**Kick-off: main disc for eight-wafer planetary reactors**

Fabs that grow silicon carbide and nitride films in planetary epitaxy reactors wear out the main susceptor disc and need replacements. This ring is heated by induction and carries eight 150 mm wafers round the chamber. Each wafer rides on a 170 mm satellite (450 g loaded, 175 mm clear), which must also turn about its own centre to even out the film.

It is a premium spare: film quality comes before cost. We expect to sell 150 a year. Our trade is machining and vapour-coating furnace parts. We cut from solid stock, cannot press or fire blanks, and run only one kind of coat.

**Fixed by the reactor** (angles anticlockwise from the hub dowel, seen from above)
- Hub: flat face, 348 mm across, round a 266 mm spigot. The spigot has three radial drive slots, open at the top, 8.3 mm wide and 12 mm deep, at 60°, 180° and 300°. The dowel is 6 mm across and 3 mm proud, at radius 148 mm.
- Gas: eight 4 mm argon outlets in that face on a 316 mm circle, every 45° from 28.45°. Each has its own flow control, up to 50 mbar above the chamber.
- Satellite centring pins: 3 mm shank, with a 1 mm tip on which the satellite turns.
- Cover pins, 6 mm across, 7 mm long: four on 319 mm, every 90° from 0°; sixteen on 624 mm, 7° either side of every 45°.

**Targets**
- At most 730 mm across when hot, 20 mm thick and 11 kg.
- Disc speed up to 20 rpm; each satellite adjustable by itself from 15 to 50 rpm.
- A jam may put 100 N on any one drive slot.
- Surfaces that last at up to 1,600 °C in hydrogen, silane, propane, ammonia and hydrogen chloride.
- A fitter cannot seat it in a wrong position.
- Any gas passage can be opened and cleaned along its whole length.

---

**What the reactor asks of the ring**

The hub offers torque, a flat face and eight separate argon supplies. Everything else must happen inside a ring at most 20 mm thick.

- Lift: a loaded satellite weighs 0.45 × 9.81 = 4.4 N over 22,700 mm², so it floats on an average of 194 Pa, or 1.9 mbar. The supply has 50 mbar.
- Drive: 100 N sideways on one slot is the worst mechanical load.
- Heat: at 4.5 millionths per kelvin, a 660 mm ring grows 4.7 mm in diameter by 1,600 °C. The drive must let it grow and still hold it central.

**Turning eight satellites without a gear**

1. **Gas turns the satellites.** Gear teeth would tie all eight to one speed, and the hub has no fixed gear to run on. Each station therefore gets its own gas circuit, so its flow control trims its speed alone.

2. **Three spiral grooves at each station.** Three equal grooves at 120° lift evenly about the centre. They run anticlockwise outward from feed holes at radius 24.5 mm, and the gas drags the satellite the same way. They are 11 mm wide and end blind, with their outer edges at radius 82.2 mm, inside the satellite's 85 mm. Their depth falls from 1 mm at the feed to 0.4 mm near the tip, so gas spills over the flat land all along and forms a cushion. A wider gap leaks more, so the float height corrects itself.

3. **Stations on a 476 mm circle.** Eight 175 mm clearances need at least 175 / sin 22.5° = 457 mm. At 476 mm the centres are 182 mm apart, which leaves 7 mm between clearances. The outermost reach is 476 + 175 = 651 mm, so the ring is 660 mm across. Stations sit midway between the 45° lines, clear of the cover pins.

**Graphite under a carbide skin**

4. **Purified isostatic graphite, coated with silicon carbide.** Graphite heats by induction, cuts dry and needs no firing. The ring holds about 5.0 litres, so at 1.8 kg per litre it weighs 9 kg. Solid silicon carbide at 3.2 would weigh 16 kg, and we cannot fire it. The skin is 0.1 mm thick, and mating holes allow for it. All pieces are of one grade, so they expand together.

**Getting gas through an 18 mm ring**

5. **Drilled bores, not two plates.** Two plates just under 10 mm thick, with milled channels, would fit the height. But the channels would need about 2.6 m of gas-tight line in a 660 mm joint, and could not be opened for cleaning. Bores drilled from the rim leave only 16 small mouths to seal.

6. **Two straight bores a station.** The main bore is skewed 20° from the radius. It passes under two feed holes and runs straight to a 4 mm inlet, drilled up from the hub seat over the hub's outlet. A branch passes under the third feed hole and meets the main bore. Both are 5 mm, at mid-thickness. That leaves 6.5 mm of wall to the top face, about 5.5 mm where a groove is deepest, and 5 mm to the hub seat.

7. **Throttles at the grooves.** Feed holes are 1.2 mm, or 1.0 mm coated. Three have 2.4 mm² together, against 18 mm² in the coated bore. The pressure therefore drops mainly in the throttles, and the three grooves share the gas closely. A feed drill may miss the bore's axis by (5 − 1.2) / 2 = 1.9 mm and still open fully into it.

8. **Screwed plugs, fitted dry.** Cement would close the bores for good. An M8 plug seals under its head on the floor of a 12 mm port, so process gas stays off the bare threads. The port sets the ring's thickness: 18 mm leaves 3 mm above and below it.

**Sitting on the hub**

9. **A lapped recess, 350 mm across and 1.5 mm deep.** No elastomer survives here, so two flat faces and the disc's weight close the joint. The recess keeps the lapped face off the bench.

10. **Three key pins in the bore.** They slide in the hub's radial slots, so the bore grows about 0.95 mm in radius and the ring stays central. Lugs left in one piece with the ring would stop the 268 mm bore from being turned. The pins are plain 7.9 mm dowels, 8.1 mm coated, and stand 9.9 mm proud. With 100 N at the tip and support starting 1 mm inside the socket, bending is 100 × 10.9 / 48.4 = 22.5 MPa. The graphite's flexural strength is about 43 MPa.

11. **An index slot for the dowel.** Three equal keys fit three ways, but the gas inlets only one. A slot 7 × 12 mm and 4 mm deep takes the dowel. Turned by 120° or 240°, the disc rides 3 mm high at the dowel. The slot lies opposite the one key pin that is in line with an inner cover hole, so the fitter can find it from above.

**Making it: 150 discs, 450 pins, 2,400 plugs a year**

- Ring: turned from a sawn slice, with 1 mm chamfers on rim and bore against chipping.
- Underside and ports: milled. The index slot clocks the later set-ups.
- Gas bores: gun-drilled from the rim. The main bore runs 156 mm beyond its port, or 31 diameters, so it needs a reamed pilot.
- Key sockets: drilled, reamed and countersunk from inside the bore with an angle drill, so they are short.
- Top: grooves milled and holes drilled in one set-up. The grooves are tangent arcs of constant width.
- Pins and plugs: turned from rod, then milled for the flat or slot.
- Coating: vapour-deposited on loose pieces with the bores open. Threads, sockets and pin shanks are masked.
- Lands and hub seat: lapped before and after coating.
- Bought in: purified graphite stock and graphite cement. Hub, satellites, centring pins and covers belong to the reactor.

**Putting it together**

1. Blow out and clean every passage while both ends are open.
2. Coat, lap and clean again.
3. Cement the three key pins, vent flat upward, pushed home on the socket's cone. Cure in a vacuum oven.
4. Screw in the sixteen plugs to 0.3 N m.
5. Check flatness and each station's flow, then spin a test satellite.

**Check against the brief**

- Diameter, 730 mm hot: met, about 665 mm.
- Thickness, 20 mm: met, 18.2 mm with skin.
- Mass, 11 kg: met, about 9 kg.
- Eight satellites with 175 mm clear: met, 182 mm between centres.
- Hub, centring pin and cover pin fits: met at nominal sizes. The coated bore is 267.8 mm on the 266 mm spigot, and the coated recess 349.8 mm on the 348 mm face. Coated holes are 3.1 mm for the 3 mm pins and 6.3 mm for the 6 mm pins. The key pins have only 0.1 mm a side in the hub slots, so their positions are to be gauged after cementing.
- Disc speed, 20 rpm: to be tested with the satellites. It presses each one on its centring pin with 0.45 × 0.238 × 2.09² = 0.47 N, which causes the pin drag below.
- Satellites at 15 to 50 rpm, each by itself: to be tested. I estimate 10 to 56 rpm in argon at 1,600 °C. At a 0.1 mm float, I estimate 0.05 N mm of groove torque against 0.04 to 0.09 N mm of pin drag, so a satellite may start only at 0.15 mm. Grooves and throttles must be resized before release, until the torque beats the highest drag over the whole speed range.
- Supply up to 50 mbar: to be tested. If 50 mbar spread under the whole seat it would push up with about 190 N, against 143 N of disc, satellites and covers. The seal depends on the lapping. I expect to need 13 mbar at most, which gives about 50 N. That does not stop someone turning the supply up: either the seat gets vent grooves round the inlets, which are not in the model yet, or the buyer must be asked to cap the supply well below 143 / 190 × 50 = 38 mbar.
- 100 N on one slot: met in the pin, at 22.5 MPa against 43 MPa; the cemented socket is to be tested.
- Surfaces at 1,600 °C: missed in part. Above about 1,400 °C hydrogen and hydrogen chloride etch silicon carbide. Argon shields the lands and bores, but the rim and underside will wear. The key pins' vent flats also let process gas reach bare graphite in the sockets. Tantalum carbide would last longer, and we do not run that coat. Before release, an outside coater must therefore lay it on in place of our skin, on a graphite that expands with it, after the key pins are cemented and their vents closed. Growth, fits and throttles must be worked out again for it, and each disc will cost more. None of this is in the model yet: it is still drawn for the silicon carbide skin, with the key pins' vents open.
- One seating position: met. Turned by 120° or 240°, or upside down, the disc rides up on the dowel, which stands 3 mm proud.
- Passages cleanable: met, since every bore is straight and its plug comes out. The price is a dead leg of 56 or 63 mm behind each plug. The skin also thins toward the middle of the bores; a coated sample must be cut open to see whether it still covers the graphite there, and the coating run changed if not.
- 150 a year: no forming tools needed; machine and coating hours are to be confirmed.
- Film quality: not shown. Wafer temperatures over the drilled ring are to be worked out, then films grown.
- Cost: not costed.

design.py (build123d, millimetres) builds the pieces and their assembly, and ends with product, the parts list, where each made piece names the folder of its shop programs. Its other words: joins: how the copies of a body hold; order: each copy with the way it comes from, and how far; part_of: the larger machine; carries: the load of its use; yearly: how many are made in a year; spec: the ratings, loads, sizes and flows of such a product.

FILE: design.py
"""Planetary susceptor disc: a graphite ring whose eight stations lift and spin satellites on gas."""
from math import sqrt

from build123d import *


# Ring
DISC_D, BORE_D, THICK, EDGE = 660, 268, 18, 1
MID = THICK / 2
COAT = 0.1  # the silicon carbide skin, which all sizes leave out
SEAT_D, SEAT_DEPTH = 350, 1.5  # lapped seat that seals the inlets on the reactor's hub

# Index slot in the seat, loose on the hub's dowel (6 across, 3 proud): the disc beds only with its inlets over the hub's outlets
INDEX_W, INDEX_L, INDEX_DEPTH = 7, 12, 4
INDEX_R, INDEX_ANGLE = 148, 270  # opposite the one key pin that is in line with an inner hole

# Stations; their angles count from the radius through the station
STATIONS, STATION_CIRCLE = 8, 476
STATION_ANGLES = [(i + 0.5) * 360 / STATIONS for i in range(STATIONS)]
PIVOT_PIN, PIVOT_PLAY = 3, 0.1  # shank of the reactor's stepped centring pin; the satellite turns on its tip, 1 across
PIVOT_D = PIVOT_PIN + PIVOT_PLAY + 2 * COAT
PIVOT_DEPTH = 7
GROOVES, GROOVE_W = 3, 11
FEED_D, FEED_R, FEED_ANGLE = 1.2, 24.5, 70  # a throttle at the root of each groove; 1 once coated
SPIRAL_HEADING, SPIRAL_RADII, SPIRAL_ARC = 131, (29, 42, 55, 68), 55
ROOT_DEPTH, TIP_DEPTH = 1, 0.4  # depths

# Blind holes for the pins of the cover plates
COVER_D, COVER_DEPTH = 6.5, 8
OUTER_CIRCLE, OUTER_SPREAD = 624, 7
INNER_CIRCLE, INNER_HOLES = 319, 4

# Gas passages, one circuit a station; main bore and branch are of one size, so that the three throttles share evenly
GAS_D, SKEW = 5, 20
OVERRUN, SHORT = 2.5, 1  # the main bore ends past the inlet, the branch short of the main's axis
INLET_D, INLET_CIRCLE = 4, 316

# Plug, M8, fitted dry: its coated head seals on the coated floor of the port, and keeps process gas off the bare threads
PLUG_D, PLUG_PITCH, PLUG_CHAMFER, THREAD_L, SHANK_L = 8, 1.25, 1, 12, 16
RELIEF_D, RELIEF_L, RELIEF_R = 6.3, 2 * PLUG_PITCH, 0.4
HEAD_D, HEAD_L, HEAD_CHAMFER = 11, 4, 0.3
SLOT_W, SLOT_DEPTH = 1.5, 1.5  # for a torque driver set to 0.3 N m
PORT_D, PORT_FLOOR, PORT_THREAD, PORT_CORE, PORT_DEPTH = 12, 5.5, 23.5, 6.8, 27.5  # depths from the rim
PLUG_L = SHANK_L + HEAD_L

# Key pin: a plain dowel that slides in a radial slot of the hub; it has no neck, since graphite is brittle
KEYS, KEY_ANGLE, KEY_L, KEY_CHAMFER = 3, 90, 22.5, 1
SOCKET_D, SOCKET_DEPTH, SOCKET_MOUTH = 8, 12, 10  # reamed; the pin's skin ends within the countersunk mouth
CEMENT_GAP, VENT_FLAT = 0.05, 0.3  # the flat lies on top, stays free of cement and vents the socket
KEY_D = SOCKET_D - 2 * CEMENT_GAP
POINT = 0.3  # height of a 118 degree drill point over its diameter
KEY_SUNK = SOCKET_DEPTH + POINT * 2 * (CEMENT_GAP + KEY_CHAMFER)  # its end stops and centres in the drill's cone

ON_FLOOR = (Align.CENTER, Align.CENTER, Align.MIN)


def polar(radius, angle):
    return Vector(radius, 0).rotate(Axis.Z, angle)


def crossing(point, way, diameter):
    """Where a line through the point runs out of a circle about the disc's axis."""
    return point + way * (sqrt((diameter / 2) ** 2 - point.cross(way).Z ** 2) - point.dot(way))


def mouth(point, way):
    """The mouth of a level hole at mid-thickness, with z pointing out of it."""
    return Plane(point + Vector(0, 0, MID), x_dir=(0, 0, 1), z_dir=way).location


def at_stations(*places):
    return [Rot(Z=angle) * place for angle in STATION_ANGLES for place in places]


# One station, laid on +x: the main bore passes under two feed holes, the branch under the third
CENTRE = Vector(STATION_CIRCLE / 2, 0)
GROOVE_ANGLES = [i * 360 / GROOVES for i in range(GROOVES)]
FEEDS = [CENTRE + polar(FEED_R, FEED_ANGLE + angle) for angle in GROOVE_ANGLES]
MAIN_WAY, BRANCH_WAY = polar(1, -SKEW), polar(1, SKEW)
MAIN_RIM, BRANCH_RIM = crossing(FEEDS[1], MAIN_WAY, DISC_D), crossing(FEEDS[0], BRANCH_WAY, DISC_D)
INLET = crossing(FEEDS[1], MAIN_WAY, INLET_CIRCLE)
JUNCTION = Axis(MAIN_RIM, MAIN_WAY).intersect(Axis(BRANCH_RIM, BRANCH_WAY))
MAIN_L, BRANCH_L = (MAIN_RIM - INLET).length + OVERRUN, (BRANCH_RIM - JUNCTION).length - SHORT
MAIN_PORTS = at_stations(mouth(MAIN_RIM, MAIN_WAY))
BRANCH_PORTS = at_stations(mouth(BRANCH_RIM, BRANCH_WAY))
PORTS = MAIN_PORTS + BRANCH_PORTS
PLUG_SEATS = [port * Pos(Z=-PORT_FLOOR - SHANK_L) for port in PORTS]

INDEX = Rot(Z=INDEX_ANGLE) * Pos(INDEX_R, 0, SEAT_DEPTH)
KEY_WAYS = [polar(1, KEY_ANGLE + i * 360 / KEYS) for i in range(KEYS)]
SOCKETS = [mouth(way * BORE_D / 2, -way) for way in KEY_WAYS]
OUTER = [polar(OUTER_CIRCLE / 2, i * 360 / STATIONS + side * OUTER_SPREAD) for i in range(STATIONS) for side in (-1, 1)]
INNER = [polar(INNER_CIRCLE / 2, i * 360 / INNER_HOLES) for i in range(INNER_HOLES)]


def spiral(angle):
    """A groove's centre line: tangent arcs from its feed hole outward, anticlockwise."""
    point, way, arcs = CENTRE + polar(FEED_R, FEED_ANGLE + angle), polar(1, SPIRAL_HEADING + angle), []
    for radius in SPIRAL_RADII:
        arcs.append(JernArc(point, way, radius, SPIRAL_ARC))
        point, way = arcs[-1] @ 1, arcs[-1] % 1
    return arcs


SPIRALS = [spiral(angle) for angle in GROOVE_ANGLES]
TIP_R = (SPIRALS[0][-1] @ 1 - CENTRE).length


def groove_depth(radius):
    """The floor rises evenly outward, so that the gas spills over the land."""
    return ROOT_DEPTH + (TIP_DEPTH - ROOT_DEPTH) * (radius - FEED_R) / (TIP_R - FEED_R)


def station_grooves():
    """The room of one station's three grooves, under z = 0."""
    reach = TIP_R + GROOVE_W
    with BuildPart() as grooves:
        with BuildSketch():
            for arcs in SPIRALS:
                SlotArc(Wire([arc.edge() for arc in arcs]), GROOVE_W)
        extrude(amount=-groove_depth(0))
        with BuildSketch(Plane.XZ.shift_origin(CENTRE)):
            Polygon((0, -groove_depth(0)), (0, -MID), (reach, -MID), (reach, -groove_depth(reach)), align=None)
        revolve(axis=Axis(CENTRE, (0, 0, 1)), mode=Mode.SUBTRACT)
    return grooves.part


def make_disc():
    grooves = station_grooves()
    top = Pos(Z=THICK)
    with BuildPart() as disc:
        with BuildSketch():
            Circle(DISC_D / 2)
            Circle(BORE_D / 2, mode=Mode.SUBTRACT)
        extrude(amount=THICK)
        Cylinder(SEAT_D / 2, SEAT_DEPTH, align=ON_FLOOR, mode=Mode.SUBTRACT)
        bore_edges, _, rim_edges = disc.edges().filter_by(GeomType.CIRCLE).group_by(SortBy.RADIUS)
        chamfer(bore_edges + rim_edges, EDGE)

        # Index slot
        with BuildSketch(Plane(INDEX)):
            SlotOverall(INDEX_L, INDEX_W)
        extrude(amount=INDEX_DEPTH, mode=Mode.SUBTRACT)

        # Top face
        with Locations(at_stations(top)):
            add(grooves, mode=Mode.SUBTRACT)
            with Locations(CENTRE):
                Hole(PIVOT_D / 2, PIVOT_DEPTH)
        with Locations(top), Locations(OUTER + INNER):
            Hole(COVER_D / 2, COVER_DEPTH)

        # Gas runs from the inlet in the hub seat through the bores to the feed holes
        with Locations(MAIN_PORTS):
            Hole(GAS_D / 2, MAIN_L)
        with Locations(BRANCH_PORTS):
            Hole(GAS_D / 2, BRANCH_L)
        with Locations(at_stations(Pos(INLET))):
            Cylinder(INLET_D / 2, MID, align=ON_FLOOR, mode=Mode.SUBTRACT)
        with Locations(at_stations(top)), Locations(FEEDS):
            Hole(FEED_D / 2, MID)

        # Tapped ports for the plugs, reamed sockets for the key pins
        with Locations(PORTS):
            CounterBoreHole(PLUG_D / 2, PORT_D / 2, PORT_FLOOR, PORT_THREAD)
            Hole(PORT_CORE / 2, PORT_DEPTH)
        with Locations(SOCKETS):
            CounterSinkHole(SOCKET_D / 2, SOCKET_MOUTH / 2, SOCKET_DEPTH, 90)
        for mouths, d, depth in (PORTS, PORT_CORE, PORT_DEPTH), (SOCKETS, SOCKET_D, SOCKET_DEPTH):
            with Locations(mouths), Locations((0, 0, -depth - POINT * d)):
                Cone(0, d / 2, POINT * d, align=ON_FLOOR, mode=Mode.SUBTRACT)
    return disc.part


def make_plug():
    """Origin: the middle of the threaded end."""
    with BuildPart() as plug:
        with Locations((0, 0, SHANK_L)):
            Cylinder(HEAD_D / 2, HEAD_L, align=ON_FLOOR)
        chamfer(plug.edges().filter_by(GeomType.CIRCLE), HEAD_CHAMFER)
        with BuildSketch(Plane.XZ):
            Polygon((0, 0), (PLUG_D / 2 - PLUG_CHAMFER, 0), (PLUG_D / 2, PLUG_CHAMFER), (PLUG_D / 2, THREAD_L),
                    (RELIEF_D / 2, SHANK_L - RELIEF_L), (RELIEF_D / 2, SHANK_L), (0, SHANK_L), align=None)
        revolve(axis=Axis.Z)
        fillet(plug.edges().filter_by_position(Axis.Z, SHANK_L, SHANK_L).sort_by(SortBy.RADIUS)[0], RELIEF_R)
        with BuildSketch(Plane.XY.offset(PLUG_L)):
            Rectangle(2 * HEAD_D, SLOT_W)
        extrude(amount=-SLOT_DEPTH, mode=Mode.SUBTRACT)
    return plug.part


def make_key_pin():
    """Origin: the middle of the sunk end."""
    with BuildPart() as pin:
        Cylinder(KEY_D / 2, KEY_L, align=ON_FLOOR)
        chamfer(pin.edges().filter_by(GeomType.CIRCLE), KEY_CHAMFER)
        split(bisect_by=Plane.YZ.offset(KEY_D / 2 - VENT_FLAT), keep=Keep.BOTTOM)
    return pin.part


if __name__ == "__main__":
    disc, plug, key_pin = make_disc(), make_plug(), make_key_pin()
    assembly = Compound(children=[
        Location((0, 0, 0)) * disc,  # Disc-1
        *[seat * plug for seat in PLUG_SEATS],  # Plug
        *[socket * Pos(Z=-KEY_SUNK) * key_pin for socket in SOCKETS],  # Key pin
    ])


def spot(point, z, angle):
    """A point of a station, in the disc's coordinates."""
    return list(point.rotate(Axis.Z, angle) + Vector(0, 0, z))


def put_in(name, places, travel):
    return [{"put": [f"{name}-{n}"], "from": list(Plane(place).z_dir), "travel": travel} for n, place in enumerate(places, 1)]


ORDER = [{"put": ["Disc-1"]}, *put_in("Key pin", SOCKETS, 2 * KEY_L), *put_in("Plug", PLUG_SEATS, 2 * PLUG_L)]
COPIES = [step["put"][0] for step in ORDER]

product = {
    "name": "Graphite planetary susceptor disc, 8 x 150 mm",
    "yearly": 150,
    "part_of": "planetary epitaxy reactor",
    # All pieces are cut from one halogen-purified isostatic graphite; the grey finish is their silicon carbide skin
    "pieces": {
        "Disc": {"folder": "disc", "material": "graphite", "finish": "graphite"},
        "Plug": {"folder": "plug", "material": "graphite", "finish": "graphite",
                 "threads": [{"male": True, "d": PLUG_D, "pitch": PLUG_PITCH, "from": [0, 0, 0], "to": [0, 0, THREAD_L]}]},
        "Key pin": {"folder": "key_pin", "material": "graphite", "finish": "graphite"},
    },
    # The glue is graphite cement between bare shank and bare socket, cured to carbon in a vacuum oven
    "joins": [[f"Key pin-{n + 1}", "Disc-1", "glue"] for n in range(KEYS)],
    "order": ORDER,  # all pieces are coated first; the plugs screw out again, so that the bores can be flushed and recoated
    "carries": [{"on": ["Disc-1"], "newtons": 55}],  # eight loaded satellites and the covers; in use only the hub seat bears
    "spec": {
        "size": [DISC_D, DISC_D, THICK], "grams": 9000, "wafer": 150,
        "range_c": [20, 1600], "mbar": 50, "rpm": 20, "watts": 40000,  # the reactor turns the disc and heats it by induction
        # The pieces lie within the vacuum and are no wall of it; the mates are the reactor maker's own, of no standard
        "vacuum": COPIES, "wetted": COPIES, "meets": ["H2", "N2", "Ar", "HCl", "SiH4", "C3H8", "NH3"],
        "mates": [["Disc-1", "hub seat", [0, 0, SEAT_DEPTH], [0, 0, -1]],
                  ["Disc-1", "hub index dowel", list(INDEX.position), [0, 0, -1]],
                  *[["Disc-1", "satellite land", spot(CENTRE, THICK, angle), [0, 0, 1]] for angle in STATION_ANGLES],
                  *[[f"Key pin-{n}", "hub key", list(socket.position), list(Plane(socket).z_dir)] for n, socket in enumerate(SOCKETS, 1)]],
        # The drive gas is inert: at full heat hydrogen would etch the bores, throttles and lands that it sweeps
        "flows": [{"of": "argon", "bar": 0.05, "bore": 1,
                   "in": spot(INLET, SEAT_DEPTH + 1, angle), "out": spot(feed, THICK - ROOT_DEPTH - 1, angle)}
                  for angle in STATION_ANGLES for feed in FEEDS],
    },
}
